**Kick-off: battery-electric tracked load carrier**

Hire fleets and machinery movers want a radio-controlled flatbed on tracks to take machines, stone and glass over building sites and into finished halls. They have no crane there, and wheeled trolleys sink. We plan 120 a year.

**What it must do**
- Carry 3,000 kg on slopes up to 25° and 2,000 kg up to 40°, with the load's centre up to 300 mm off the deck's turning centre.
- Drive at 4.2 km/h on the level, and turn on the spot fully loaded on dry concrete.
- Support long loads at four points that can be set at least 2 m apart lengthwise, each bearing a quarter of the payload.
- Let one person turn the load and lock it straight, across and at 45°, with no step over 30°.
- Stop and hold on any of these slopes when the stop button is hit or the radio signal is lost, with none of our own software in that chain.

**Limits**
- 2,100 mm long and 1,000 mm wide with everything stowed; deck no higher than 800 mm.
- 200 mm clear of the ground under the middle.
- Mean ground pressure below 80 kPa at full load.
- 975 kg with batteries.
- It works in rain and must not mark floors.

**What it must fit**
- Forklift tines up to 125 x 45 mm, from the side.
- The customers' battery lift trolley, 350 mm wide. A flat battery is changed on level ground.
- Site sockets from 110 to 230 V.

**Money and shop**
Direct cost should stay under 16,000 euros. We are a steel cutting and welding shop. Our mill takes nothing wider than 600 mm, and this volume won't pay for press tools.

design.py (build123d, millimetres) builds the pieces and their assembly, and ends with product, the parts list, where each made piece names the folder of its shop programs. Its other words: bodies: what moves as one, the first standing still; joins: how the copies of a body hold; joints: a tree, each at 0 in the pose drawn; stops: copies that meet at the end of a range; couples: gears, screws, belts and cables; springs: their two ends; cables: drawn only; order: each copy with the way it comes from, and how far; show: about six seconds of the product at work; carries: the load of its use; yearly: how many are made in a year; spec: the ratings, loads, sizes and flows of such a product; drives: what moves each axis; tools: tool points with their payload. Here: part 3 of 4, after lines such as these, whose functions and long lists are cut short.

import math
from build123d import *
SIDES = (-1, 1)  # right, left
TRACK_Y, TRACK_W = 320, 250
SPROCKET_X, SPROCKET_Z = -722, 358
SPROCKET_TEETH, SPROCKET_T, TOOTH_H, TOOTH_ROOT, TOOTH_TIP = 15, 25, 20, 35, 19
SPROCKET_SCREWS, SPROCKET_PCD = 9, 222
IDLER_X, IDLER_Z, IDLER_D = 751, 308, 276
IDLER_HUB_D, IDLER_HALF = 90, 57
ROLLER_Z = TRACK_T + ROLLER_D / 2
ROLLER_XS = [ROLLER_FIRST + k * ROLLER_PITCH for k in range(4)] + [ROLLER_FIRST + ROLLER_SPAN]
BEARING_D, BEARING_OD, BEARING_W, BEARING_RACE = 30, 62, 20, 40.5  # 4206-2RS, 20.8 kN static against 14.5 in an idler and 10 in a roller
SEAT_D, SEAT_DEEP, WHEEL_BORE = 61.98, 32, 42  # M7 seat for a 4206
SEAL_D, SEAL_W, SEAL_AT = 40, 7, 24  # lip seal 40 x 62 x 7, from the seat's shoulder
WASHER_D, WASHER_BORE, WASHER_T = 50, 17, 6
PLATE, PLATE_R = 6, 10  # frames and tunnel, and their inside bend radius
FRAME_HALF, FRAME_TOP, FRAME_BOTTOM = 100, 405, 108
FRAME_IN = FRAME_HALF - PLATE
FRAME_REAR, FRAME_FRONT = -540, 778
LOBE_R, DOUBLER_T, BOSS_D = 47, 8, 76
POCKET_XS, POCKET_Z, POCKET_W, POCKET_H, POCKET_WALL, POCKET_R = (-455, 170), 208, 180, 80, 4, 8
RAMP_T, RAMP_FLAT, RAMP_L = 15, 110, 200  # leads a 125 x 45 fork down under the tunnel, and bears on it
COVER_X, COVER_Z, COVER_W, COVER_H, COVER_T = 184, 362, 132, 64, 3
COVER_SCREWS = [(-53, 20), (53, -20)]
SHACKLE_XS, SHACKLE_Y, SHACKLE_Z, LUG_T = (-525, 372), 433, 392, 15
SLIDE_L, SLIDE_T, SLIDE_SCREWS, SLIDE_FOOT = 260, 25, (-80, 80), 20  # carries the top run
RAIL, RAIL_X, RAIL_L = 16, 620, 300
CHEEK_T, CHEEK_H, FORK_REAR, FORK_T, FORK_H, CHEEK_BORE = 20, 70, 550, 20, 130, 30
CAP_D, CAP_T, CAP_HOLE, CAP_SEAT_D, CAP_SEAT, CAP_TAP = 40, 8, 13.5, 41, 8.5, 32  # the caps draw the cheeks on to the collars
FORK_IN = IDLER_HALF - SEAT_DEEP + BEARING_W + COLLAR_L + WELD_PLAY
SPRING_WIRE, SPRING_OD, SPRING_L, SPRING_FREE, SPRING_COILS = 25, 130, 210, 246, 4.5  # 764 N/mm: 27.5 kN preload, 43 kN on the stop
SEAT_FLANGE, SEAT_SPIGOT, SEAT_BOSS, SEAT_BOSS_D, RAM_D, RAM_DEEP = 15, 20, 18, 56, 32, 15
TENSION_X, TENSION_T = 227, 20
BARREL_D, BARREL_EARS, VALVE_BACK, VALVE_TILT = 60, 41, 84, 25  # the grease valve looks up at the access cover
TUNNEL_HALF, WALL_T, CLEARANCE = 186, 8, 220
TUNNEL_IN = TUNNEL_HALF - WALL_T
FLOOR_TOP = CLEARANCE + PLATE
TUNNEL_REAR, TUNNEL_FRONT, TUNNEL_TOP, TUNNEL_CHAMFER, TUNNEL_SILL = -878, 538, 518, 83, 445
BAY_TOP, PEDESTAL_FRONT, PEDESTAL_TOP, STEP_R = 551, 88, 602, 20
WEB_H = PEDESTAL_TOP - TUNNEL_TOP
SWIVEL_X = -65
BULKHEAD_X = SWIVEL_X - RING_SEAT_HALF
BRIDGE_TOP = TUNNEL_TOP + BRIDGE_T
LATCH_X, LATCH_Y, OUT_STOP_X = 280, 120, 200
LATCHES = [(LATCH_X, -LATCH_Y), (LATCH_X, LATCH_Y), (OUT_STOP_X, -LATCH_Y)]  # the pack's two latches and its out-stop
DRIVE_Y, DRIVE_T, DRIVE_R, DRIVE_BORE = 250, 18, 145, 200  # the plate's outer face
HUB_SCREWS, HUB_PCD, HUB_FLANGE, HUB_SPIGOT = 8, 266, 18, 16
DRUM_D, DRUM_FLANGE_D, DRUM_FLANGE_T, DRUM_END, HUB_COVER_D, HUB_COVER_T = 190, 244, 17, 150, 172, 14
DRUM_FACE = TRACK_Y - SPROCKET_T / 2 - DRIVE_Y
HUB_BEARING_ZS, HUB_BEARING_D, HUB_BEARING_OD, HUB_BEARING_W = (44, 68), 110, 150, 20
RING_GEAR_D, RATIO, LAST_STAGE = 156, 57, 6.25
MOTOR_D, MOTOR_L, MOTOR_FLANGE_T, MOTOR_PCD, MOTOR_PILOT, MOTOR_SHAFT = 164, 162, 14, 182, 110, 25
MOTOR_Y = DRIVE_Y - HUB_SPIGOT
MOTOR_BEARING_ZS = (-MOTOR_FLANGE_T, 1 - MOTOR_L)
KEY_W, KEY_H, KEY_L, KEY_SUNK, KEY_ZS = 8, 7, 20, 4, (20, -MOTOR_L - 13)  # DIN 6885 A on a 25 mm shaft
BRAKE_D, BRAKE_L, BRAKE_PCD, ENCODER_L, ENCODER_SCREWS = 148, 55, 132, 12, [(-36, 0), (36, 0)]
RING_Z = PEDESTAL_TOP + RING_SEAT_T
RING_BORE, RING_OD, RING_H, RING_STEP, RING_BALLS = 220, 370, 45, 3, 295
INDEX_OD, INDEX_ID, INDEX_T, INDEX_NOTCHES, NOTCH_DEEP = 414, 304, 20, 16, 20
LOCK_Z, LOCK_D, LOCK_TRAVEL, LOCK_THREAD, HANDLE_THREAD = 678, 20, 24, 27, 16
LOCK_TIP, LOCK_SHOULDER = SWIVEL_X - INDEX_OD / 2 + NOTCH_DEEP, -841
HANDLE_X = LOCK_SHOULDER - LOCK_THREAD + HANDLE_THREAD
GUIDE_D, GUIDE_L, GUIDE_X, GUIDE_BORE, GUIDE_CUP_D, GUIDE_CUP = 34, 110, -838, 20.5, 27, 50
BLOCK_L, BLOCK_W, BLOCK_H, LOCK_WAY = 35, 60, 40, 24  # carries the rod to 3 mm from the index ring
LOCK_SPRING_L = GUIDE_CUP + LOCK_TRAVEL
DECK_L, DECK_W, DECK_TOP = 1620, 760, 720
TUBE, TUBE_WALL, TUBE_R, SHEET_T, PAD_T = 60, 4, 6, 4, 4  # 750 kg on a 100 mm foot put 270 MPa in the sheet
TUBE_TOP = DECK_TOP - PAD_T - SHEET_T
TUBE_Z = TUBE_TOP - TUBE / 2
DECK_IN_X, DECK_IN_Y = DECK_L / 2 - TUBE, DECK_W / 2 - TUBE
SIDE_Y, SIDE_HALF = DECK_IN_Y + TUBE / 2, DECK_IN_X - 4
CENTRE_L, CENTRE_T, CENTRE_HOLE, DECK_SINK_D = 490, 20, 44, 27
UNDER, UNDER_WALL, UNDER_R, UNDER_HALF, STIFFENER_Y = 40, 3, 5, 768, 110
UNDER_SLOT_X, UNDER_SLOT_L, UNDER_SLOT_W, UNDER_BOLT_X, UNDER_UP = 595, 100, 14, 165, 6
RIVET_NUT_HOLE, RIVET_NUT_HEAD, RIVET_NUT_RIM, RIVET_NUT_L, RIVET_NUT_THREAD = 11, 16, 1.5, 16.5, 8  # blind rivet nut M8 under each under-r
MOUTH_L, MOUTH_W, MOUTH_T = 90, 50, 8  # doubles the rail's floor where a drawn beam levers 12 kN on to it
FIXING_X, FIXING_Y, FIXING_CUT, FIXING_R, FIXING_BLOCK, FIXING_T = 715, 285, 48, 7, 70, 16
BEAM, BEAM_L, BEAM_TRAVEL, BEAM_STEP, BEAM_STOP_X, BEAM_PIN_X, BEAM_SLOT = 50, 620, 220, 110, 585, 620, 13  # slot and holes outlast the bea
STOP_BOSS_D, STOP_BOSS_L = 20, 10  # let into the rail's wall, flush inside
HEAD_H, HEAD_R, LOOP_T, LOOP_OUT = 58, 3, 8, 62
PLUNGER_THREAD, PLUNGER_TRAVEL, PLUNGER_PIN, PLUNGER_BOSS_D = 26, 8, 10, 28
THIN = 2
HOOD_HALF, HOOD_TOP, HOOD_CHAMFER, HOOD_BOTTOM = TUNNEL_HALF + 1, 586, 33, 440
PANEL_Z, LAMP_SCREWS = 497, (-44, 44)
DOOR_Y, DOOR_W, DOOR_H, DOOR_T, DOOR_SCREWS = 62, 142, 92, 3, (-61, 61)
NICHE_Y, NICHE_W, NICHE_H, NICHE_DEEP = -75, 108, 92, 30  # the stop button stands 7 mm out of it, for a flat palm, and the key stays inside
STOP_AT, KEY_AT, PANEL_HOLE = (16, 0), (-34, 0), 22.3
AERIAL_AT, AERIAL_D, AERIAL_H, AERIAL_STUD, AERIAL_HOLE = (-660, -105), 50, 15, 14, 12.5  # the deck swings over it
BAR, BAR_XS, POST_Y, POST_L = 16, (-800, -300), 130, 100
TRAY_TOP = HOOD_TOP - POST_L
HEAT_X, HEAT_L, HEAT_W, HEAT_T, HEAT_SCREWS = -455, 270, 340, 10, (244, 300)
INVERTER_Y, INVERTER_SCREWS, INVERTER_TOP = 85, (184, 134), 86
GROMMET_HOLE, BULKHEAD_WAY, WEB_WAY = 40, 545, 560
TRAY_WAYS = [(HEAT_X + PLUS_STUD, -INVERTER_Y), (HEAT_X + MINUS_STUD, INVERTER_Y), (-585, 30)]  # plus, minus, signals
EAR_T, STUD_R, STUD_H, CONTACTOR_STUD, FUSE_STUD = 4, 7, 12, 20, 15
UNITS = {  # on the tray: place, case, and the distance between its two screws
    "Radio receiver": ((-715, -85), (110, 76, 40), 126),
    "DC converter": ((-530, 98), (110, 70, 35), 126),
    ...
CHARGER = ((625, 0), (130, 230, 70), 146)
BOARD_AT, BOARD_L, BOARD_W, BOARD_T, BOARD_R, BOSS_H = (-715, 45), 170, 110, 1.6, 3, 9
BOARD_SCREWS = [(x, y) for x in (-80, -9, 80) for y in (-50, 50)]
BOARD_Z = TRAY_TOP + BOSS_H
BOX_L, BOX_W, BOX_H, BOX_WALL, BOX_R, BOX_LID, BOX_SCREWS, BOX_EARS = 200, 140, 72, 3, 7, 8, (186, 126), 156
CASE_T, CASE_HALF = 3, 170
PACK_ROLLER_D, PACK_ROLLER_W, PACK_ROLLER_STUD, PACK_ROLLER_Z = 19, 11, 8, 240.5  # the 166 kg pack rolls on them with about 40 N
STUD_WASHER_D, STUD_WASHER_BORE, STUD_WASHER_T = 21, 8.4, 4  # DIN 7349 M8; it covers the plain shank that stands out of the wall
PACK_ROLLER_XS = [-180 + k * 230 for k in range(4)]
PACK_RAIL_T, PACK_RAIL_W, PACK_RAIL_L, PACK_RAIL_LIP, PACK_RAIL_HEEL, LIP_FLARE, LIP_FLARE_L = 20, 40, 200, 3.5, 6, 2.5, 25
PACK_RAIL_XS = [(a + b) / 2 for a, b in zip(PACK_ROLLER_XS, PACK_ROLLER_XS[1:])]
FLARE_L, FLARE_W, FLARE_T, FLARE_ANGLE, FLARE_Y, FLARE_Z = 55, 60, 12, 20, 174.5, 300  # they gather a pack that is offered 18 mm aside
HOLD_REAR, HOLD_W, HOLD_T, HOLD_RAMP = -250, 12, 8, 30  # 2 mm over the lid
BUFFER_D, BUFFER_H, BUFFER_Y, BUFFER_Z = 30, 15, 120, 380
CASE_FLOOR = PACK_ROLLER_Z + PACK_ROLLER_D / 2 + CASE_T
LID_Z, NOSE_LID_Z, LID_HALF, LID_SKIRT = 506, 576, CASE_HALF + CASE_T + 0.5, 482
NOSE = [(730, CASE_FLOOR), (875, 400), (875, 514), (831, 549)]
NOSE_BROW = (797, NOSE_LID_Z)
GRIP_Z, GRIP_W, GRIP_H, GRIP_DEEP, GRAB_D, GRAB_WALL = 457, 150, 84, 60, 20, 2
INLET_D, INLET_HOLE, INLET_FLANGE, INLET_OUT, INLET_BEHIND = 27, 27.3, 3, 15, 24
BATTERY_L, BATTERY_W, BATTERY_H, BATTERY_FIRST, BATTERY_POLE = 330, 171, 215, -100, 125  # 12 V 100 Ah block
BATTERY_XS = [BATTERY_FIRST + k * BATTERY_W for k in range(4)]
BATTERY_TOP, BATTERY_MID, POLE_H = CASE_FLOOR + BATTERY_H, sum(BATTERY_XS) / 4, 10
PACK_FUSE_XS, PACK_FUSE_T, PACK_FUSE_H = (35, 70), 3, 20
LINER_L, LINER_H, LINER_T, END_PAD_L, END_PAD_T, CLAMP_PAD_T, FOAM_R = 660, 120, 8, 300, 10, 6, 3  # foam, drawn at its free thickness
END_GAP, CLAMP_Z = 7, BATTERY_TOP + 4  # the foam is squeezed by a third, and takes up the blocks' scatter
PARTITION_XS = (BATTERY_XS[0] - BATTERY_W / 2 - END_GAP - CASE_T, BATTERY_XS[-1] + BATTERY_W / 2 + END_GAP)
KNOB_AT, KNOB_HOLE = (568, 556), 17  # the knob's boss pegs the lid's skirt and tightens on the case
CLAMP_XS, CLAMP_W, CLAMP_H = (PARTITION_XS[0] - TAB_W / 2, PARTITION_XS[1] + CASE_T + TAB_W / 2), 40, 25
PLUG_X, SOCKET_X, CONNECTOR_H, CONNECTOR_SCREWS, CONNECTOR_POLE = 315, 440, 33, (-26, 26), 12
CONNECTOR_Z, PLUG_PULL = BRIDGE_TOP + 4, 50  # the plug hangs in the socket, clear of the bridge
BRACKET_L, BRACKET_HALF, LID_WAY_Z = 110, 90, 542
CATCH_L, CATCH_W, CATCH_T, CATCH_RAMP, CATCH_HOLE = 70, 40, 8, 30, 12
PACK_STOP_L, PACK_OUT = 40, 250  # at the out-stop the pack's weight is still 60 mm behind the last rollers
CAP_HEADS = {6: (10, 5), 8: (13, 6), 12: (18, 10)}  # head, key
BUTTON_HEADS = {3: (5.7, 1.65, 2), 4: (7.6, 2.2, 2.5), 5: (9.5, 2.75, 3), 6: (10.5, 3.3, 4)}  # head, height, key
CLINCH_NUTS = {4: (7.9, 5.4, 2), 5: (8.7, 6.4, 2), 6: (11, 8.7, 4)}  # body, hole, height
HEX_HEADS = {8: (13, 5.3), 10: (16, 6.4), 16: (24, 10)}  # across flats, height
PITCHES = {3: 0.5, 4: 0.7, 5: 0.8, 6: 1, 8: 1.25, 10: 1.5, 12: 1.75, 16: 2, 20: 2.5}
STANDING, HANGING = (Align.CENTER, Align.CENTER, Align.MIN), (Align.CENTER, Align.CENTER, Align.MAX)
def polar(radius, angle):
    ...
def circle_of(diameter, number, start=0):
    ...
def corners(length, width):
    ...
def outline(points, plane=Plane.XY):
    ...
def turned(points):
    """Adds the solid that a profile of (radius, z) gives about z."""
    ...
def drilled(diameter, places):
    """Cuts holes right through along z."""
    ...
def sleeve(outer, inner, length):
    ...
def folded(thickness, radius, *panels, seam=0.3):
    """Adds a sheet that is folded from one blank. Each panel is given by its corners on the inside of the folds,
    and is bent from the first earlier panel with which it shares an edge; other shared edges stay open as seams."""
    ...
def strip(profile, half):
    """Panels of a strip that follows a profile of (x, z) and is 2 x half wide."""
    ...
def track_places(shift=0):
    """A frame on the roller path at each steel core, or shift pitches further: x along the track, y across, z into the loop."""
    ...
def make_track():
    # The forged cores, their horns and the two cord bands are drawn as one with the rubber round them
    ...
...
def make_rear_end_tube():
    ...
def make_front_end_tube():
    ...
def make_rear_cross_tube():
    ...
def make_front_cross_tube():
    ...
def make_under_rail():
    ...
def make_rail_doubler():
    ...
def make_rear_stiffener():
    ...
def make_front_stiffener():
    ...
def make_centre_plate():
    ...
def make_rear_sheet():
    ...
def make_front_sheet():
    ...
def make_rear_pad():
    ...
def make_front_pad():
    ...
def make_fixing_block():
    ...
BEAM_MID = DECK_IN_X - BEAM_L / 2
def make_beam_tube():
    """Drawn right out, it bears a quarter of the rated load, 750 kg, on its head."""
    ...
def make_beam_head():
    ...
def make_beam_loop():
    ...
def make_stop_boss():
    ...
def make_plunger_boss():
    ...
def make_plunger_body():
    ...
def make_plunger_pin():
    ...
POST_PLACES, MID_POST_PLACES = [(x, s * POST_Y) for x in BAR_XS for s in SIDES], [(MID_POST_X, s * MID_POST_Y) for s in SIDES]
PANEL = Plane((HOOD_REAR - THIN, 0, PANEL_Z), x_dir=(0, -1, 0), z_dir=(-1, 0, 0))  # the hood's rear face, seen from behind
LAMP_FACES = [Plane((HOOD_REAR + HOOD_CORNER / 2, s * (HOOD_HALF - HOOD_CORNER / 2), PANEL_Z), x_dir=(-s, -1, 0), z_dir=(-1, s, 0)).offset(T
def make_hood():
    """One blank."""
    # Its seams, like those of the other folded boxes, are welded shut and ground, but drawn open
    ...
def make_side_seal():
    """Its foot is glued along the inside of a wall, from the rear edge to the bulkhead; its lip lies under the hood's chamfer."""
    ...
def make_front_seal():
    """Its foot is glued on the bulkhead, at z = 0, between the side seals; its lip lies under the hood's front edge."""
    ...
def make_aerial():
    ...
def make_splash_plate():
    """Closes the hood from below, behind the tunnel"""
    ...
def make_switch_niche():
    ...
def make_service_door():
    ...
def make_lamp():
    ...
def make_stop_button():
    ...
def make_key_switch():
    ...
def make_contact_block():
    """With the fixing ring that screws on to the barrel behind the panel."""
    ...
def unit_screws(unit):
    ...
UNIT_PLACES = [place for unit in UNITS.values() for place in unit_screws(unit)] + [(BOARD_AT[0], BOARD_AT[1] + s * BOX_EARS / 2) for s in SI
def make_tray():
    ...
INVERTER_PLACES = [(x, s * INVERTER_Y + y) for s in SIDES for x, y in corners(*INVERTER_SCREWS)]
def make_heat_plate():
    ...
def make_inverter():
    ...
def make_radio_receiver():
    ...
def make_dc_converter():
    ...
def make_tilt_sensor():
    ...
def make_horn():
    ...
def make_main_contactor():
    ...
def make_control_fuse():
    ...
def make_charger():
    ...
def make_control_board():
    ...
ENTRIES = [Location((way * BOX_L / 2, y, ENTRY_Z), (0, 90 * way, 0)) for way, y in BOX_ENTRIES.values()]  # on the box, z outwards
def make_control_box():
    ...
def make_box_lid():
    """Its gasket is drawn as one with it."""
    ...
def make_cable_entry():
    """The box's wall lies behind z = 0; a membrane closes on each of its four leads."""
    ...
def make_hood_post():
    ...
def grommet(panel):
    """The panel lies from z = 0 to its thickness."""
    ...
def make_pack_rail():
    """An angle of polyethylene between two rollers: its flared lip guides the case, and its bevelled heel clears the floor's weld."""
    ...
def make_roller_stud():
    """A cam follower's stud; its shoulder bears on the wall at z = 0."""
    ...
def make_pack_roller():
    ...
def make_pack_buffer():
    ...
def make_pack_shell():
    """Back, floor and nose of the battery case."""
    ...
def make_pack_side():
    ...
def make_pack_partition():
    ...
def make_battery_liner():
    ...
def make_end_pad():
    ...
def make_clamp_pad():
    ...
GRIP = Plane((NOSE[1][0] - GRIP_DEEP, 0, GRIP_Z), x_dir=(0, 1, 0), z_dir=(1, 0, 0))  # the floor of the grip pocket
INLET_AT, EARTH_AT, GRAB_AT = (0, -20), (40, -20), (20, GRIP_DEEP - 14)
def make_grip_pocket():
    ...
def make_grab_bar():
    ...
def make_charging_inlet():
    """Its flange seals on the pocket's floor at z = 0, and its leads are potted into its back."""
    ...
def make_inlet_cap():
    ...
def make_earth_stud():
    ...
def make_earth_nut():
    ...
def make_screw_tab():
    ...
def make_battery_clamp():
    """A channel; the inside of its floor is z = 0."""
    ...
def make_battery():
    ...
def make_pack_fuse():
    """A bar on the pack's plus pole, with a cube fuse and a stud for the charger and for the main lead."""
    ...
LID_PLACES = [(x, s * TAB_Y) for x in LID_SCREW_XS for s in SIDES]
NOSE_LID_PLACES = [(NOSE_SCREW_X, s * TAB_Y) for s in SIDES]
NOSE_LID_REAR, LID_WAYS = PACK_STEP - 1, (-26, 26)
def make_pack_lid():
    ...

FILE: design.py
def make_nose_lid():
    rear, lip = (NOSE_LID_REAR, NOSE_LID_Z), (NOSE[3][0] + 2, NOSE[3][1] + 2)
    with BuildPart() as lid:
        folded(THIN, THIN, *strip([rear, NOSE_BROW, lip], LID_HALF), *strip([rear, (NOSE_LID_REAR, LID_Z + THIN)], LID_HALF),
               *[[(x, s * LID_HALF, z) for x, z in (rear, NOSE_BROW, lip, (lip[0] - 52, LID_SKIRT), (NOSE_LID_REAR, LID_SKIRT), (NOSE_LID_REAR, LID_Z + THIN))] for s in SIDES])
        drilled(6.6, NOSE_LID_PLACES)
        with Locations(Location((KNOB_AT[0], 0, KNOB_AT[1]), (90, 0, 0))):
            Cylinder(KNOB_HOLE / 2, 3 * CASE_HALF, mode=Mode.SUBTRACT)
        with Locations(*[Location((NOSE_LID_REAR, y, LID_WAY_Z), (0, 90, 0)) for y in LID_WAYS]):
            Cylinder(GROMMET_HOLE / 2, 3 * THIN, mode=Mode.SUBTRACT)
    return lid.part


def make_socket_bracket():
    """A channel that stands on the lid; its top is z = 0."""
    half, foot = BRACKET_L / 2, LID_Z + THIN - CONNECTOR_Z
    with BuildPart() as bracket:
        folded(CASE_T, CASE_T, strip([(-half, -CASE_T), (half, -CASE_T)], BRACKET_HALF)[0],
               *[[(x, s * BRACKET_HALF, z) for x, z in ((-half, -CASE_T), (half, -CASE_T), (half, foot), (-half, foot))] for s in SIDES])
        drilled(CLINCH_NUTS[6][1], [(0, y) for y in CONNECTOR_SCREWS])
    return bracket.part


def ramped_bar(length):
    """Its ramp lifts a plunger as the pack rolls home."""
    half, ramp = length / 2, CATCH_T / math.tan(math.radians(CATCH_RAMP))
    with BuildPart() as bar:
        extrude(outline([(-half, 0), (half, 0), (half, CATCH_T), (ramp - half, CATCH_T)], Plane.XZ), amount=CATCH_W / 2, both=True)
    return bar.part


def make_pack_catch():
    with BuildPart() as catch:
        add(ramped_bar(CATCH_L))
        drilled(CATCH_HOLE, [(0, 0)])
    return catch.part


def make_pack_stop():
    """Its square end meets the third plunger, which drops by itself and has to be held up to let the pack right out."""
    return ramped_bar(PACK_STOP_L)


def make_pack_plug():
    """The machine's half of the battery connector, on flexible leads. It is pulled by hand, and is the battery's isolator."""
    with BuildPart() as plug:
        with Locations((5, 0)):
            Box(70, 70, CONNECTOR_H, align=STANDING)
        with Locations((62, 0, CONNECTOR_H / 2)):
            Box(46, 58, CONNECTOR_H - 12)
        chamfer(plug.edges().group_by(Axis.X)[-1], 3)
        with BuildSketch(Plane.XZ):  # handle
            with Locations((5, CONNECTOR_H + 12)):
                RectangleRounded(64, 44, 9)
                RectangleRounded(46, 24, 4, mode=Mode.SUBTRACT)
        extrude(amount=9, both=True)
    return plug.part


def make_pack_socket():
    mouth = PLUG_X + 42 - SOCKET_X
    with BuildPart() as socket:
        with Locations(((mouth + 30) / 2, 0)):
            Box(30 - mouth, 70, CONNECTOR_H, align=STANDING)
        with Locations((mouth + 43 / 2, 0, CONNECTOR_H / 2)):
            Box(43, 58.6, CONNECTOR_H - 11.4, mode=Mode.SUBTRACT)
        drilled(6.6, [(0, y) for y in CONNECTOR_SCREWS])
    return socket.part


# ================================================================ Fasteners

def hex_socket(key, top, depth):
    with BuildSketch(Plane.XY.offset(top)) as socket:
        RegularPolygon(key / 2, 6, major_radius=False)
    extrude(socket.sketch, amount=-depth, mode=Mode.SUBTRACT)


def shank(d, length):
    return [(0, -length), (d / 2 - d / 12, -length), (d / 2, d / 12 - length)]


def cap_screw(d, length):
    head, key = CAP_HEADS[d]
    with BuildPart() as screw:
        turned(shank(d, length) + [(d / 2, 0), (head / 2, 0), (head / 2, 0.9 * d), (head / 2 - 0.1 * d, d), (0, d)])
        hex_socket(key, d, 0.55 * d)
    return screw.part


def button_screw(d, length):
    head, height, key = BUTTON_HEADS[d]
    with BuildPart() as screw:
        turned(shank(d, length) + [(d / 2, 0), (head / 2, 0), (head / 2, height), (0, height)])
        fillet(screw.edges().group_by(Axis.Z)[-1], 0.8 * height)
        hex_socket(key, height, 0.6 * height)
    return screw.part


def countersunk_screw(d, length):
    with BuildPart() as screw:
        turned(shank(d, length) + [(d / 2, -0.62 * d), (1.12 * d, 0), (0, 0)])
        hex_socket(2 * d / 3, 0, 0.36 * d)
    return screw.part


def hex_bolt(d, length):
    flats, height = HEX_HEADS[d]
    with BuildPart() as bolt:
        with BuildSketch():
            RegularPolygon(flats / 2, 6, major_radius=False)
        extrude(amount=height)
        revolve(outline([(0, 0), (flats, 0), (flats / 2 - 0.3, height), (0, height)], Plane.XZ), axis=Axis.Z, mode=Mode.INTERSECT)
        turned(shank(d, length) + [(d / 2, 0), (0, 0)])
    return bolt.part


def set_screw(d, length):
    with BuildPart() as screw:
        turned(shank(d, length) + [(d / 2, 0), (0, 0)])
        hex_socket(d / 2, 0, 0.4 * d)
    return screw.part


def knob_screw(d, length, knob, height):
    with BuildPart() as screw:
        turned(shank(d, length) + [(d / 2, 0), (knob / 4, 0), (knob / 4, height / 3), (knob / 2, height / 3), (knob / 2, height), (0, height)])
        fillet(screw.edges().group_by(Axis.Z)[-1], 2.5)
    return screw.part


def clinch_nut(d):
    body, hole, height = CLINCH_NUTS[d]
    with BuildPart() as nut:
        turned([(d / 2, -0.9), (hole / 2, -0.9), (hole / 2, 0), (body / 2, 0), (body / 2, height), (d / 2, height)])
    return nut.part


def hex_nut(d, flats, height):
    with BuildPart() as nut:
        with BuildSketch():
            RegularPolygon(flats / 2, 6, major_radius=False)
        extrude(amount=height)
        drilled(d, [(0, 0)])
    return nut.part


def make_rivet_nut():
    with BuildPart() as nut:
        body, neck, crest = RIVET_NUT_HOLE / 2 - 0.05, 9 / 2, 8 / 2
        turned([(neck, RIVET_NUT_RIM), (RIVET_NUT_HEAD / 2, RIVET_NUT_RIM), (RIVET_NUT_HEAD / 2, 0), (body, 0), (body, -RIVET_NUT_L),
                (crest, -RIVET_NUT_L), (crest, RIVET_NUT_THREAD - RIVET_NUT_L), (neck, RIVET_NUT_THREAD - RIVET_NUT_L)])
    return nut.part


# ================================================================ Places

def outward(x, y, z, s):
    """z points out of side s, y up."""
    return Plane((x, s * y, z), x_dir=(-s, 0, 0), z_dir=(0, s, 0)).location


def lengthwise(x, y, z):
    """z points forwards, x down."""
    return Location((x, y, z), (0, 90, 0))


def upright(y, thickness, s, x=0, z=0):
    """A plate drawn in x and z, which stands from y to y + thickness on side s."""
    return Location((x, s * (y + thickness / 2) + thickness / 2, z), (90, 0, 0))


def crosswise(x, thickness, s=1, y=0, z=0):
    """A plate drawn in y and z, which stands from x to x + thickness; its x points out of side s."""
    return Plane((x + thickness * (s < 0), s * y, z), x_dir=(0, s, 0), z_dir=(s, 0, 0)).location


def on(place, points, z=0):
    return [place * Pos(x, y, z) for x, y in points]


def sprocket_turn(s):
    """The angle at which a tooth stands in a hole of the track."""
    hole = min((p.position for p in track_places(0.5)), key=lambda p: p.X)
    angle = math.degrees(math.atan2(hole.Z - SPROCKET_Z, hole.X - SPROCKET_X))
    return Rot(0, 0, (angle if s < 0 else 180 - angle) + 3 * 360 / SPROCKET_TEETH * (s < 0))


ORIGIN, FLIP = Location(), Rot(180, 0, 0)

OUTER_Y = TRACK_Y + FRAME_HALF
HUBS = [outward(SPROCKET_X, DRIVE_Y, SPROCKET_Z, s) for s in SIDES]
DRUMS = [hub * sprocket_turn(s) for hub, s in zip(HUBS, SIDES)]
MOTORS = [outward(SPROCKET_X, MOTOR_Y, SPROCKET_Z, s) for s in SIDES]
ROLLERS = [outward(x, TRACK_Y, ROLLER_Z, s) for s in SIDES for x in ROLLER_XS]
IDLERS = [outward(IDLER_X, TRACK_Y, IDLER_Z, s) for s in SIDES]
WHEELS = [(place, ROLLER_HUB) for place in ROLLERS] + [(place, IDLER_HALF) for place in IDLERS]
SEATS = [place * turn * Pos(0, 0, half - SEAT_DEEP) for place, half in WHEELS for turn in (ORIGIN, FLIP)]  # the outer, then the inner shoulder of each wheel
CHEEKS = [Location((IDLER_X, s * TRACK_Y + k * FORK_IN, IDLER_Z), (-90 * k, 0, 0)) for s in SIDES for k in (s, -s)]  # the outer, then the inner one of each fork
BARRELS = [Plane((TENSION_X + TENSION_T, s * TRACK_Y, IDLER_Z), x_dir=(0, *polar(1, 90 - s * (90 - VALVE_TILT))), z_dir=(1, 0, 0)).location for s in SIDES]
SPRING_SEATS = [lengthwise(FORK_REAR - SPRING_L, s * TRACK_Y, IDLER_Z) for s in SIDES]
AXLE_ENDS = [p * Pos(0, 0, FRAME_HALF + DOUBLER_T) for p in ROLLERS] + [p * Pos(0, 0, ROD_L) for p in SPRING_SEATS]  # and the spring rods' ends
SLIDE_PLACES = [(x, s * TRACK_Y) for s in SIDES for x in SLIDE_SCREWS]
SHACKLES = [(x, s * SHACKLE_Y, SHACKLE_Z) for s in SIDES for x in SHACKLE_XS]
CORNERS = [(way, s) for way in SIDES for s in SIDES]  # of the deck: rear right, rear left, front right, front left
LATCH_Z = LID_Z + THIN + CATCH_T + 1 + PLUNGER_THREAD  # set by its lock nut
BEAM_STOPS = [outward(way * BEAM_STOP_X, DECK_W / 2 - TUBE_WALL, TUBE_Z, s) for way, s in CORNERS]
PLUNGERS = [outward(way * BEAM_PIN_X, DECK_IN_Y + TUBE_WALL - PLUNGER_THREAD, TUBE_Z, s) * FLIP for way, s in CORNERS] + on(Pos(0, 0, LATCH_Z), LATCHES[:2])
OUT_STOP = Pos(*LATCHES[2], LATCH_Z)
PACK_ROLLERS = [outward(x, TUNNEL_IN, PACK_ROLLER_Z, s) for s in SIDES for x in PACK_ROLLER_XS]
BOX, INLET = Pos(*BOARD_AT, TRAY_TOP), GRIP.location * Pos(INLET_AT)
UNDER_Z = TUBE_Z - (TUBE + UNDER) / 2
UNDER_BOLTS = [outward(UNDER_BOLT_X, DECK_IN_Y, UNDER_Z + UNDER_UP, s) for s in SIDES]
NICHE = PANEL.location * Pos(-NICHE_Y, 0, -THIN - NICHE_DEEP)
DOOR = PANEL.location * Pos(-DOOR_Y, 0, 0)
LOCK_COLLAR_X = GUIDE_X + GUIDE_L + LOCK_TRAVEL
HEAT_TOP = FLOOR_TOP + HEAT_T

if __name__ == "__main__":
    def copies(piece, places):
        return [place * piece for place in places]

    assembly = Compound(children=[
        # Tunnel and pedestal
        make_floor(),  # Floor-1
        *copies(make_side_wall(), [upright(TUNNEL_IN, WALL_T, s) for s in SIDES]),  # Side wall
        crosswise(BULKHEAD_X, PLATE) * make_bulkhead(),  # Bulkhead-1
        crosswise(PEDESTAL_FRONT - PLATE, PLATE, z=PEDESTAL_TOP - WEB_H / 2) * make_pedestal_web(),  # Pedestal web-1
        Pos(SWIVEL_X, 0, PEDESTAL_TOP) * make_ring_seat(),  # Ring seat-1
        Pos(0, 0, TUNNEL_TOP) * make_latch_bridge(),  # Latch bridge-1
        *copies(make_hold_down(), [Pos(TUNNEL_FRONT, s * (TUNNEL_IN - HOLD_W / 2), TUNNEL_TOP) for s in SIDES]),  # Hold-down
        *copies(make_mouth_flare(), [Location((TUNNEL_FRONT, s * FLARE_Y, FLARE_Z), (90 - 90 * s, 0, FLARE_ANGLE)) for s in SIDES]),  # Mouth flare
        *copies(make_tray_bar(), [Pos(x, 0, TRAY_TOP - THIN) for x in BAR_XS]),  # Tray bar
        *copies(make_drive_tube(), [outward(SPROCKET_X, TUNNEL_HALF, SPROCKET_Z, s) for s in SIDES]),  # Drive tube
        HUBS[0] * Pos(0, 0, -DRIVE_T) * make_right_drive_plate(),  # Right drive plate-1
        HUBS[1] * Pos(0, 0, -DRIVE_T) * make_left_drive_plate(),  # Left drive plate-1
        *copies(make_drive_gusset(), [crosswise(FRAME_REAR, PLATE, s) for s in SIDES]),  # Drive gusset
        # Track frames
        Pos(0, -TRACK_Y, 0) * make_right_outer_plate(),  # Right outer plate-1
        Pos(0, TRACK_Y, 0) * make_left_outer_plate(),  # Left outer plate-1
        *copies(make_inner_plate(), [upright(TRACK_Y - FRAME_HALF, PLATE, s) for s in SIDES]),  # Inner plate
        *copies(make_end_plate(), [crosswise(FRAME_REAR, PLATE, s, TRACK_Y) for s in SIDES]),  # End plate
        *copies(make_tension_plate(), [crosswise(TENSION_X, TENSION_T, s, TRACK_Y) for s in SIDES]),  # Tension plate
        *copies(make_guide_rail(), [Pos(RAIL_X, s * TRACK_Y + k * (FRAME_IN - RAIL / 2), IDLER_Z + up * (CHEEK_H + RAIL + 1) / 2) for s in SIDES for k in (s, -s) for up in SIDES]),  # Guide rail
        *copies(make_fork_pocket(), [Location((x, s * (TUNNEL_HALF + POCKET_L / 2), POCKET_Z), (0, 0, 90)) for s in SIDES for x in POCKET_XS]),  # Fork pocket
        *copies(make_pocket_ramp(), [crosswise(x - RAMP_T / 2, RAMP_T, s) for s in SIDES for x in POCKET_XS]),  # Pocket ramp
        *copies(make_rear_doubler(), [upright(OUTER_Y, DOUBLER_T, s) for s in SIDES]),  # Rear doubler
        *copies(make_front_doubler(), [upright(OUTER_Y, DOUBLER_T, s) for s in SIDES]),  # Front doubler
        *copies(make_axle_boss(), [outward(x, OUTER_Y, ROLLER_Z, s) for s in SIDES for x in ROLLER_XS[1:-1]]),  # Axle boss
        *copies(make_shackle_lug(), [crosswise(x - LUG_T / 2, LUG_T, s) for s in SIDES for x in SHACKLE_XS]),  # Shackle lug
        *copies(make_shackle_bow(), [Pos(at) for at in SHACKLES]),  # Shackle bow
        *copies(make_shackle_pin(), [lengthwise(x + 26, y, z) for x, y, z in SHACKLES]),  # Shackle pin
        *copies(make_access_cover(), [upright(OUTER_Y, COVER_T, s, COVER_X, COVER_Z) for s in SIDES]),  # Access cover
        *copies(button_screw(6, 8), [outward(COVER_X + x, OUTER_Y + COVER_T, COVER_Z + z, s) for s in SIDES for x, z in COVER_SCREWS]),  # Cover screw
        *copies(make_track_slide(), [upright(TRACK_Y - SLIDE_T / 2, SLIDE_T, s, 0, FRAME_TOP) for s in SIDES]),  # Track slide
        *copies(sleeve(12, 6.4, SLIDE_FOOT), on(Pos(0, 0, FRAME_TOP), SLIDE_PLACES)),  # Slide sleeve
        *copies(sleeve(18, 6.4, 1.6), on(Pos(0, 0, FRAME_TOP + SLIDE_FOOT), SLIDE_PLACES)),  # Slide washer
        *copies(cap_screw(6, 30), on(Pos(0, 0, FRAME_TOP + SLIDE_FOOT + 1.6), SLIDE_PLACES)),  # Slide screw
        *copies(make_track(), [Pos(0, s * TRACK_Y, 0) for s in SIDES]),  # Track
        # Rollers and idlers
        *copies(make_roller(), ROLLERS),  # Roller
        *copies(make_roller_axle(), [p * Pos(0, 0, -FRAME_HALF) for p in ROLLERS]),  # Roller axle
        *copies(make_roller_spacer(), [p * Pos(0, 0, SEAT_DEEP - ROLLER_HUB) for p in ROLLERS]),  # Roller spacer
        *copies(make_axle_washer(), AXLE_ENDS),  # Axle washer
        *copies(hex_bolt(16, 35), [p * Pos(0, 0, WASHER_T) for p in AXLE_ENDS]),  # Axle bolt
        *copies(make_idler(), [p * Rot(0, 0, 90 + s * 76) for p, s in zip(IDLERS, SIDES)]),  # Idler
        *copies(make_idler_axle(), IDLERS),  # Idler axle
        *copies(make_idler_spacer(), [p * Pos(0, 0, SEAT_DEEP - IDLER_HALF) for p in IDLERS]),  # Idler spacer
        *copies(make_bearing_inner_ring(), SEATS),  # Bearing inner ring
        *copies(make_bearing_outer_ring(), SEATS),  # Bearing outer ring
        *copies(make_circlip(), [p * Pos(0, 0, BEARING_W) for p in SEATS]),  # Circlip
        *copies(make_lip_seal(), [p * Pos(0, 0, SEAL_AT) for p in SEATS]),  # Lip seal
        *copies(make_seal_collar(), [p * Pos(0, 0, BEARING_W) for p in SEATS]),  # Seal collar
        # Tensioners
        *copies(make_fork_cheek(), CHEEKS),  # Fork cheek
        *copies(make_fork_plate(), [crosswise(FORK_REAR, FORK_T, s, TRACK_Y, IDLER_Z) for s in SIDES]),  # Fork plate
        *copies(make_axle_cap(), [p * Pos(0, 0, CHEEK_T - CAP_SEAT) for p in CHEEKS]),  # Axle cap
        *copies(countersunk_screw(12, 35), [p * Pos(0, 0, CHEEK_T - CAP_SEAT + CAP_T - 0.06) for p in CHEEKS]),  # Cap screw
        *copies(make_spring_seat(), SPRING_SEATS),  # Spring seat
        *copies(make_spring_rod(), SPRING_SEATS),  # Spring rod
        *copies(make_recoil_spring(), SPRING_SEATS),  # Recoil spring
        *copies(set_screw(6, 12), [p * Location((RAM_D / 2 + 12, 0, RAM_DEEP / 2 - SEAT_FLANGE - SEAT_BOSS), (0, 90, 0)) for p in SPRING_SEATS]),  # Ram set screw
        *copies(make_tension_barrel(), BARRELS),  # Tension barrel
        *copies(make_tension_ram(), BARRELS),  # Tension ram
        *copies(cap_screw(8, 30), [p * Pos(0, k * BARREL_EARS, 12) for p in BARRELS for k in SIDES]),  # Barrel screw
        # Track drives
        *copies(make_hub_spindle(), HUBS),  # Hub spindle
        *copies(make_hub_drum(), DRUMS),  # Hub drum
        *copies(make_hub_cover(), [p * Location((0, 0, DRUM_END), (0, 0, 20)) for p in HUBS]),  # Hub cover
        *copies(make_hub_plug(), [p * Pos(0, 0, DRUM_END) for p in HUBS]),  # Hub plug
        *copies(make_hub_coupling(), HUBS),  # Hub coupling
        *copies(make_hub_first_stage(), HUBS),  # Hub first stage
        *copies(make_hub_sun_shaft(), HUBS),  # Hub sun shaft
        *copies(make_hub_bearing_inner_ring(), [p * Pos(0, 0, z) for p in HUBS for z in HUB_BEARING_ZS]),  # Hub bearing inner ring
        *copies(make_hub_bearing_outer_ring(), [p * Pos(0, 0, z) for p in HUBS for z in HUB_BEARING_ZS]),  # Hub bearing outer ring
        *copies(make_hub_face_seal(), [p * Pos(0, 0, HUB_FLANGE) for p in HUBS]),  # Hub face seal
        *copies(cap_screw(12, 35), [q for p in HUBS for q in on(p, HUB_PLACES, HUB_FLANGE)]),  # Hub screw
        *copies(make_sprocket(), [p * Pos(0, 0, DRUM_FACE) for p in DRUMS]),  # Sprocket
        *copies(cap_screw(12, 40), [q for p in DRUMS for q in on(p, circle_of(SPROCKET_PCD, SPROCKET_SCREWS), DRUM_FACE + SPROCKET_T)]),  # Sprocket screw
        *copies(make_motor_housing(), MOTORS),  # Motor housing
        *copies(make_motor_end_shield(), [p * Pos(0, 0, -MOTOR_L) for p in MOTORS]),  # Motor end shield
        *copies(make_motor_stator(), MOTORS),  # Motor stator
        *copies(make_motor_rotor(), MOTORS),  # Motor rotor
        *copies(make_motor_bearing_inner_ring(), [p * Pos(0, 0, z) for p in MOTORS for z in MOTOR_BEARING_ZS]),  # Motor bearing inner ring
        *copies(make_motor_bearing_outer_ring(), [p * Pos(0, 0, z) for p in MOTORS for z in MOTOR_BEARING_ZS]),  # Motor bearing outer ring
        *copies(make_shaft_key(), [p * Pos(0, MOTOR_SHAFT / 2 - KEY_SUNK, z) for p in MOTORS for z in KEY_ZS]),  # Shaft key
        *copies(cap_screw(8, 30), [q * FLIP for p in MOTORS for q in on(p, MOTOR_PLACES, -MOTOR_FLANGE_T)]),  # Motor screw
        *copies(make_brake_body(), [p * Pos(0, 0, -MOTOR_L) for p in MOTORS]),  # Brake body
        *copies(make_brake_disc(), [p * Pos(0, 0, -MOTOR_L) for p in MOTORS]),  # Brake disc
        *copies(cap_screw(6, 65), [q * FLIP for p in MOTORS for q in on(p, BRAKE_PLACES, -MOTOR_L - BRAKE_L)]),  # Brake screw
        *copies(make_encoder(), [p * Pos(0, 0, -MOTOR_L - BRAKE_L) for p in MOTORS]),  # Encoder
        *copies(button_screw(4, 12), [q * FLIP for p in MOTORS for q in on(p, ENCODER_SCREWS, -MOTOR_L - BRAKE_L - EAR_T)]),  # Encoder screw
        # Swivel and lock
        Pos(SWIVEL_X, 0, RING_Z) * make_slewing_outer_ring(),  # Slewing outer ring-1
        Pos(SWIVEL_X, 0, RING_Z) * make_slewing_inner_ring(),  # Slewing inner ring-1
        Pos(SWIVEL_X, 0, RING_Z + RING_H) * make_index_ring(),  # Index ring-1
        *copies(cap_screw(12, 80), on(Pos(SWIVEL_X, 0, RING_Z + RING_H + INDEX_T), RING_PLACES_OUT)),  # Ring screw
        Pos(SWIVEL_X, 0, DECK_HUB_Z) * make_deck_hub(),  # Deck hub-1
        *copies(countersunk_screw(12, 80), on(Pos(SWIVEL_X, 0, DECK_TOP - 0.06), RING_PLACES_IN)),  # Deck screw
        lengthwise(GUIDE_X, 0, LOCK_Z) * make_lock_guide(),  # Lock guide-1
        Pos(SWIVEL_X - (CENTRE_L - BLOCK_L) / 2, 0, DECK_TOP - CENTRE_T) * make_lock_block(),  # Lock block-1
        lengthwise(LOCK_SHOULDER, 0, LOCK_Z) * make_lock_rod(),  # Lock rod-1
        lengthwise(LOCK_COLLAR_X - LOCK_SPRING_L, 0, LOCK_Z) * make_lock_spring(),  # Lock spring-1
        lengthwise(LOCK_COLLAR_X, 0, LOCK_Z) * make_set_collar(),  # Set collar-1
        Pos(LOCK_COLLAR_X + 7, 0, LOCK_Z - LOCK_D / 2 - 8) * FLIP * set_screw(6, 8),  # Collar screw-1
        lengthwise(HANDLE_X, 0, LOCK_Z) * hex_nut(12, 18, 6),  # Handle nut-1
        lengthwise(HANDLE_X, 0, LOCK_Z) * make_t_handle(),  # T-handle-1
        # Deck
        Pos(SWIVEL_X, 0, DECK_TOP) * make_centre_plate(),  # Centre plate-1
        *copies(make_side_rail(), [Location((0, s * SIDE_Y, TUBE_Z), (0, 0, 90 - 90 * s)) for s in SIDES]),  # Side rail
        Location((-DECK_IN_X - TUBE / 2, 0, TUBE_Z), (0, 0, 90)) * make_rear_end_tube(),  # Rear end tube-1
        Location((DECK_IN_X + TUBE / 2, 0, TUBE_Z), (0, 0, -90)) * make_front_end_tube(),  # Front end tube-1
        Location((SWIVEL_X - (CENTRE_L + TUBE) / 2, 0, TUBE_Z), (0, 0, 90)) * make_rear_cross_tube(),  # Rear cross tube-1
        Location((SWIVEL_X + (CENTRE_L + TUBE) / 2, 0, TUBE_Z), (0, 0, 90)) * make_front_cross_tube(),  # Front cross tube-1
        *copies(make_rear_stiffener(), [Pos(sum(STIFFENER_ENDS[0]) / 2, s * STIFFENER_Y, TUBE_Z) for s in SIDES]),  # Rear stiffener
        *copies(make_front_stiffener(), [Pos(sum(STIFFENER_ENDS[1]) / 2, s * STIFFENER_Y, TUBE_Z) for s in SIDES]),  # Front stiffener
        *copies(make_under_rail(), [Pos(0, s * (DECK_IN_Y - UNDER / 2), UNDER_Z) for s in SIDES]),  # Under-rail
        *copies(hex_bolt(8, 20), [p * Pos(0, 0, RIVET_NUT_RIM) for p in UNDER_BOLTS]),  # Under-rail bolt
        *copies(make_rivet_nut(), UNDER_BOLTS),  # Under-rail nut
        *copies(make_rail_doubler(), [Pos(way * (SIDE_HALF - MOUTH_L / 2), s * SIDE_Y, TUBE_Z - TUBE / 2) for way, s in CORNERS]),  # Rail doubler
        *copies(make_fixing_block(), [Pos(way * FIXING_X, s * FIXING_Y, TUBE_TOP - FIXING_T) for way, s in CORNERS]),  # Fixing block
        Pos(0, 0, TUBE_TOP) * make_rear_sheet(),  # Rear sheet-1
        Pos(0, 0, TUBE_TOP) * make_front_sheet(),  # Front sheet-1
        Pos(0, 0, DECK_TOP - PAD_T) * make_rear_pad(),  # Rear pad-1
        Pos(0, 0, DECK_TOP - PAD_T) * make_front_pad(),  # Front pad-1
        *copies(make_beam_tube(), [Pos(way * BEAM_MID, s * SIDE_Y, TUBE_Z) * Rot(0, 0, 90 - 90 * way) * Rot(90 - 90 * way * s, 0, 0) for way, s in CORNERS]),  # Beam tube
        *copies(make_beam_head(), [Pos(way * (DECK_IN_X + TUBE / 2), s * SIDE_Y, TUBE_Z - TUBE / 2 + LOOP_T) for way, s in CORNERS]),  # Beam head
        *copies(make_beam_loop(), [Location((way * (DECK_IN_X + TUBE / 2), s * SIDE_Y, TUBE_Z - TUBE / 2), (0, 0, 90 - 90 * way)) for way, s in CORNERS]),  # Beam loop
        *copies(make_stop_boss(), BEAM_STOPS),  # Stop boss
        *copies(hex_bolt(10, 16), [p * Pos(0, 0, STOP_BOSS_L) for p in BEAM_STOPS]),  # Stop bolt
        *copies(make_plunger_body(), PLUNGERS),  # Plunger body
        *copies(make_plunger_pin(), PLUNGERS),  # Plunger pin
        *copies(make_plunger_boss(), [outward(way * BEAM_PIN_X, DECK_IN_Y, TUBE_Z, s) * FLIP for way, s in CORNERS]),  # Plunger boss
        OUT_STOP * make_plunger_body(),  # Out-stop body-1
        OUT_STOP * make_plunger_pin(),  # Out-stop pin-1
        *copies(hex_nut(16, 24, 8), on(Pos(0, 0, BRIDGE_TOP), LATCHES)),  # Plunger nut
        # Electrics
        Pos(HEAT_X, 0, FLOOR_TOP) * make_heat_plate(),  # Heat plate-1
        *copies(make_inverter(), [Pos(HEAT_X, s * INVERTER_Y, HEAT_TOP) for s in SIDES]),  # Inverter
        *copies(cap_screw(6, 16), on(Pos(0, 0, HEAT_TOP), HEAT_PLACES) + on(Pos(HEAT_X, 0, HEAT_TOP + 8), INVERTER_PLACES)),  # Inverter screw
        Pos(0, 0, TRAY_TOP) * make_tray(),  # Tray-1
        Pos(*UNITS["Radio receiver"][0], TRAY_TOP) * make_radio_receiver(),  # Radio receiver-1
        Pos(*UNITS["DC converter"][0], TRAY_TOP) * make_dc_converter(),  # DC converter-1
        Pos(*UNITS["Tilt sensor"][0], TRAY_TOP) * make_tilt_sensor(),  # Tilt sensor-1
        Pos(*UNITS["Horn"][0], TRAY_TOP) * make_horn(),  # Horn-1
        Pos(*UNITS["Main contactor"][0], TRAY_TOP) * make_main_contactor(),  # Main contactor-1
        Pos(*UNITS["Control fuse"][0], TRAY_TOP) * make_control_fuse(),  # Control fuse-1
        *copies(clinch_nut(5), [p * FLIP for p in on(Pos(0, 0, TRAY_TOP - THIN), UNIT_PLACES) + on(Pos(0, 0, CASE_FLOOR - CASE_T), unit_screws(CHARGER)) + on(DOOR, [(x, 0) for x in DOOR_SCREWS], -THIN)]),  # Clinch nut
        *copies(button_screw(5, 10), on(Pos(0, 0, TRAY_TOP + EAR_T), UNIT_PLACES) + on(Pos(0, 0, CASE_FLOOR + EAR_T), unit_screws(CHARGER)) + on(DOOR, [(DOOR_SCREWS[1], 0)], DOOR_T)),  # Unit screw
        BOX * make_control_box(),  # Control box-1
        *copies(make_cable_entry(), [BOX * p for p in ENTRIES]),  # Cable entry
        Pos(*BOARD_AT, BOARD_Z) * make_control_board(),  # Control board-1
        *copies(button_screw(3, 6), on(BOX, BOARD_SCREWS, BOSS_H + BOARD_T)),  # Board screw
        BOX * Pos(0, 0, BOX_H) * make_box_lid(),  # Box lid-1
        *copies(button_screw(4, 16), on(BOX, corners(*BOX_SCREWS), BOX_H + BOX_LID)),  # Box screw
        *copies(grommet(THIN), on(Pos(0, 0, TRAY_TOP - THIN), TRAY_WAYS) + [lengthwise(NOSE_LID_REAR - THIN, y, LID_WAY_Z) for y in LID_WAYS]),  # Grommet
        *copies(grommet(PLATE), [lengthwise(BULKHEAD_X, 0, BULKHEAD_WAY), lengthwise(PEDESTAL_FRONT - PLATE, 0, WEB_WAY)]),  # Bulkhead grommet
        # Hood
        make_hood(),  # Hood-1
        *copies(make_side_seal(), [Location(((TUNNEL_REAR + BULKHEAD_X) / 2, 0, 0), (0, 0, 90 - 90 * s)) for s in SIDES]),  # Side seal
        crosswise(BULKHEAD_X, 0) * make_front_seal(),  # Front seal-1
        Pos(*AERIAL_AT, HOOD_TOP + THIN) * make_aerial(),  # Aerial-1
        Pos(*AERIAL_AT, HOOD_TOP) * FLIP * hex_nut(12, 18, 6),  # Aerial nut-1
        Pos(0, 0, HOOD_BOTTOM) * make_splash_plate(),  # Splash plate-1
        NICHE * make_switch_niche(),  # Switch niche-1
        NICHE * Pos(STOP_AT) * make_stop_button(),  # Stop button-1
        NICHE * Pos(KEY_AT) * make_key_switch(),  # Key switch-1
        *copies(make_contact_block(), on(NICHE, [STOP_AT, KEY_AT])),  # Contact block
        DOOR * make_service_door(),  # Service door-1
        DOOR * Pos(DOOR_SCREWS[0], 0, DOOR_T) * knob_screw(5, 10, 20, 18),  # Door knob-1
        *copies(make_lamp(), [face.location for face in LAMP_FACES]),  # Lamp

        *copies(clinch_nut(4), [face.location * Pos(0, z, -THIN) * FLIP for face in LAMP_FACES for z in LAMP_SCREWS]),  # Lamp nut
        *copies(button_screw(4, 16), [face.location * Pos(0, z, 8) for face in LAMP_FACES for z in LAMP_SCREWS]),  # Lamp screw
        *copies(make_hood_post(), on(Pos(0, 0, TRAY_TOP), POST_PLACES + MID_POST_PLACES)),  # Hood post
        *copies(clinch_nut(6), [p * FLIP for p in on(Pos(0, 0, TRAY_TOP - THIN), MID_POST_PLACES)]),  # Post nut
        *copies(button_screw(6, 10), on(Pos(0, 0, HOOD_TOP + THIN), POST_PLACES + MID_POST_PLACES) + on(Pos(0, 0, LID_Z + THIN), LID_PLACES) + on(Pos(0, 0, NOSE_LID_Z + THIN), NOSE_LID_PLACES)),  # Lid screw
        # Battery pack
        *copies(make_pack_rail(), [Location((x, 0, FLOOR_TOP), (0, 0, 90 - 90 * s)) for s in SIDES for x in PACK_RAIL_XS]),  # Pack rail
        *copies(countersunk_screw(6, 25), on(Pos(0, 0, FLOOR_TOP + PACK_RAIL_T - 0.98), PACK_RAIL_PLACES)),  # Rail screw
        *copies(make_pack_roller(), PACK_ROLLERS),  # Pack roller
        *copies(make_roller_stud(), PACK_ROLLERS),  # Roller stud
        *copies(sleeve(STUD_WASHER_D, STUD_WASHER_BORE, STUD_WASHER_T), [p * Pos(0, 0, WALL_T) for p in PACK_ROLLERS]),  # Roller washer
        *copies(hex_nut(8, 13, 6.8), [p * Pos(0, 0, WALL_T + STUD_WASHER_T) for p in PACK_ROLLERS]),  # Roller nut
        *copies(make_pack_buffer(), [lengthwise(BULKHEAD_X + PLATE, s * BUFFER_Y, BUFFER_Z) for s in SIDES]),  # Pack buffer
        make_pack_shell(),  # Pack shell-1
        *copies(make_pack_side(), [upright(CASE_HALF, CASE_T, s) for s in SIDES]),  # Pack side
        *copies(make_pack_partition(), [crosswise(x, CASE_T) for x in PARTITION_XS]),  # Pack partition
        *copies(make_battery_liner(), [upright(CASE_HALF - LINER_T, LINER_T, s, BATTERY_MID, CASE_FLOOR + BATTERY_H / 2) for s in SIDES]),  # Battery liner
        *copies(make_end_pad(), [crosswise(x, END_PAD_T, z=CASE_FLOOR + BATTERY_H / 2) for x in (PARTITION_XS[0] + CASE_T, PARTITION_XS[1] - END_PAD_T)]),  # End pad
        GRIP.location * make_grip_pocket(),  # Grip pocket-1
        GRIP.location * Location((-GRIP_W / 2, *GRAB_AT), (0, 90, 0)) * make_grab_bar(),  # Grab bar-1
        INLET * make_charging_inlet(),  # Charging inlet-1
        INLET * make_inlet_cap(),  # Inlet cap-1
        INLET * Pos(0, 0, -THIN) * FLIP * hex_nut(INLET_D, 32, 6),  # Inlet nut-1
        GRIP.location * Pos(EARTH_AT) * FLIP * make_earth_stud(),  # Earth stud-1
        GRIP.location * Pos(*EARTH_AT, -THIN) * FLIP * make_earth_nut(),  # Earth nut-1
        *copies(make_screw_tab(), on(Pos(0, 0, LID_Z), LID_PLACES) + on(Pos(0, 0, NOSE_LID_Z), NOSE_LID_PLACES) + [Location((x, 0, CLAMP_Z), (0, 0, 90)) for x in CLAMP_XS]),  # Screw tab
        *copies(make_battery(), [Location((x, 0, CASE_FLOOR), (0, 0, 180 * k)) for k, x in enumerate(BATTERY_XS)]),  # Battery
        Pos(BATTERY_XS[0], -BATTERY_POLE, BATTERY_TOP + POLE_H) * make_pack_fuse(),  # Pack fuse-1
        *copies(hex_bolt(8, 12), [Pos(x, s * BATTERY_POLE, BATTERY_TOP + POLE_H + PACK_FUSE_T * ((k, s) == (0, -1))) for k, x in enumerate(BATTERY_XS) for s in SIDES]),  # Terminal bolt
        Pos(0, 0, CLAMP_Z + CASE_T) * make_battery_clamp(),  # Battery clamp-1
        Pos(BATTERY_MID, 0, CLAMP_Z - CLAMP_PAD_T) * make_clamp_pad(),  # Clamp pad-1
        *copies(cap_screw(6, 12), [Pos(x, 0, CLAMP_Z + CASE_T) for x in CLAMP_XS]),  # Clamp screw
        Pos(*CHARGER[0], CASE_FLOOR) * make_charger(),  # Charger-1
        make_pack_lid(),  # Pack lid-1
        make_nose_lid(),  # Nose lid-1
        *copies(clinch_nut(6), [p * FLIP for p in [outward(KNOB_AT[0], CASE_HALF, KNOB_AT[1], s) for s in SIDES] + [Pos(SOCKET_X, y, CONNECTOR_Z - CASE_T) for y in CONNECTOR_SCREWS]]),  # Pack nut
        *copies(knob_screw(6, 8, 30, 14), [outward(KNOB_AT[0], CASE_HALF + CASE_T, KNOB_AT[1], s) for s in SIDES]),  # Lid knob
        *copies(make_pack_catch(), on(Pos(0, 0, LID_Z + THIN), LATCHES[:2])),  # Pack catch
        Pos(OUT_STOP_X - PACK_OUT - (PLUNGER_PIN + PACK_STOP_L) / 2, -LATCH_Y, LID_Z + THIN) * make_pack_stop(),  # Pack stop-1
        Pos(SOCKET_X, 0, CONNECTOR_Z) * make_socket_bracket(),  # Socket bracket-1
        Pos(SOCKET_X, 0, CONNECTOR_Z) * make_pack_socket(),  # Pack socket-1
        Pos(PLUG_X, 0, CONNECTOR_Z) * make_pack_plug(),  # Pack plug-1
        *copies(cap_screw(6, 40), [Pos(SOCKET_X, y, CONNECTOR_Z + CONNECTOR_H) for y in CONNECTOR_SCREWS]),  # Connector screw
    ])


# ================================================================ Product

def named(piece, *numbers):
    return [f"{piece}-{n}" for n in numbers]


def run(piece, first, last):
    return named(piece, *range(first, last + 1))


def share(piece, k, each):
    """The k-th set, from 0, of each copies."""
    return run(piece, k * each + 1, (k + 1) * each)


def made(name, material, finish):
    return {name: {"folder": name.lower().replace(" ", "_").replace("-", "_"), "material": material, "finish": finish}}


def bought(name, what, material=None, finish=None, grams=None, **more):
    return {name: {"bought": what, **{k: v for k, v in (("material", material), ("finish", finish), ("grams", grams)) if v}, **more}}


def thread(d, start, end, male=False, pitch=None):
    return {"male": male, "d": d, "pitch": pitch or PITCHES[d], "from": list(start), "to": list(end)}


def tapped(d, places, start, end):
    return [thread(d, (*p, start), (*p, end)) for p in places]


def put(names, way=None, travel=None, **more):
    return {"put": [names] if isinstance(names, str) else names, **({"from": list(way), "travel": travel} if way else {}), **more}


def group(name, *steps):
    return {"group": name, "steps": list(steps)}


def at(place, x=0, y=0, z=0):
    return [round(v, 2) for v in (place * Pos(x, y, z)).position]


S355, S235, DC01, C45 = "structural steel S355", "mild steel S235", "steel DC01", "steel C45"
BLACK, RED, ZINC = "#232427 paint", "#c8201c paint", "zinc steel"
UP, DOWN, FORE, AFT = (0, 0, 1), (0, 0, -1), (1, 0, 0), (-1, 0, 0)
HANDS = ("right", "left")
BEAMS = ["rear right beam", "rear left beam", "front right beam", "front left beam"]
TRACK = "rubber track belt 250 x 72 x 57, non-marking, with steel cores and cords"
HUB = f"planetary gearbox, track hub with turning drum and towing disconnect, {RATIO}:1, 2500 N m"
MOTOR = "permanent-magnet three-phase AC traction motor 48 V 5.3 kW, 34 N m for 15 minutes, IP67, with thermistor and cast-iron rear end shield"
BRAKE = "spring-applied holding brake 46 N m, 24 V 40 W, bore 25, 148 x 55"
BEARING = "double-row ball bearing 4206-2RS, 30 x 62 x 20"
RING = "four-point ball slewing ring 220 x 370 x 48, sealed, 25 kN m"
CYLINDER = "grease cylinder actuator for track tension, bore 45, stroke 60, 400 bar, with check valve"
PLUNGER = "index plunger M16x1.5, pin 10, travel 8, with rest position"
OUT_STOP_PLUNGER = "index plunger M16x1.5, pin 10, travel 8, spring return"
CAM_FOLLOWER = "stud-type needle bearing track roller KR 19 PP, 19 x 11, stud M8, sealed"

pieces = {}
for name in ("Floor", "Side wall", "Bulkhead", "Pedestal web", "Ring seat", "Latch bridge", "Drive tube", "Right drive plate", "Left drive plate", "Drive gusset", "Right outer plate", "Left outer plate", "Inner plate",
             "End plate", "Tension plate", "Fork pocket", "Rear doubler", "Front doubler", "Axle boss", "Shackle lug", "Fork cheek", "Fork plate", "Spring seat", "Spring rod", "Centre plate", "Side rail", "Rear end tube",
             "Front end tube", "Rear cross tube", "Front cross tube", "Rear stiffener", "Front stiffener", "Under-rail", "Fixing block", "Beam tube", "Beam head", "Beam loop", "Lock guide", "Lock block", "Plunger boss", "Stop boss",
             "Rear sheet", "Front sheet", "Rail doubler"):
    pieces |= made(name, S355, BLACK)
for name in ("Tray bar", "Guide rail", "Access cover", "Pocket ramp", "Hold-down", "Mouth flare", "Pack shell", "Pack side", "Pack partition", "Grab bar", "Screw tab"):
    pieces |= made(name, S235, BLACK)
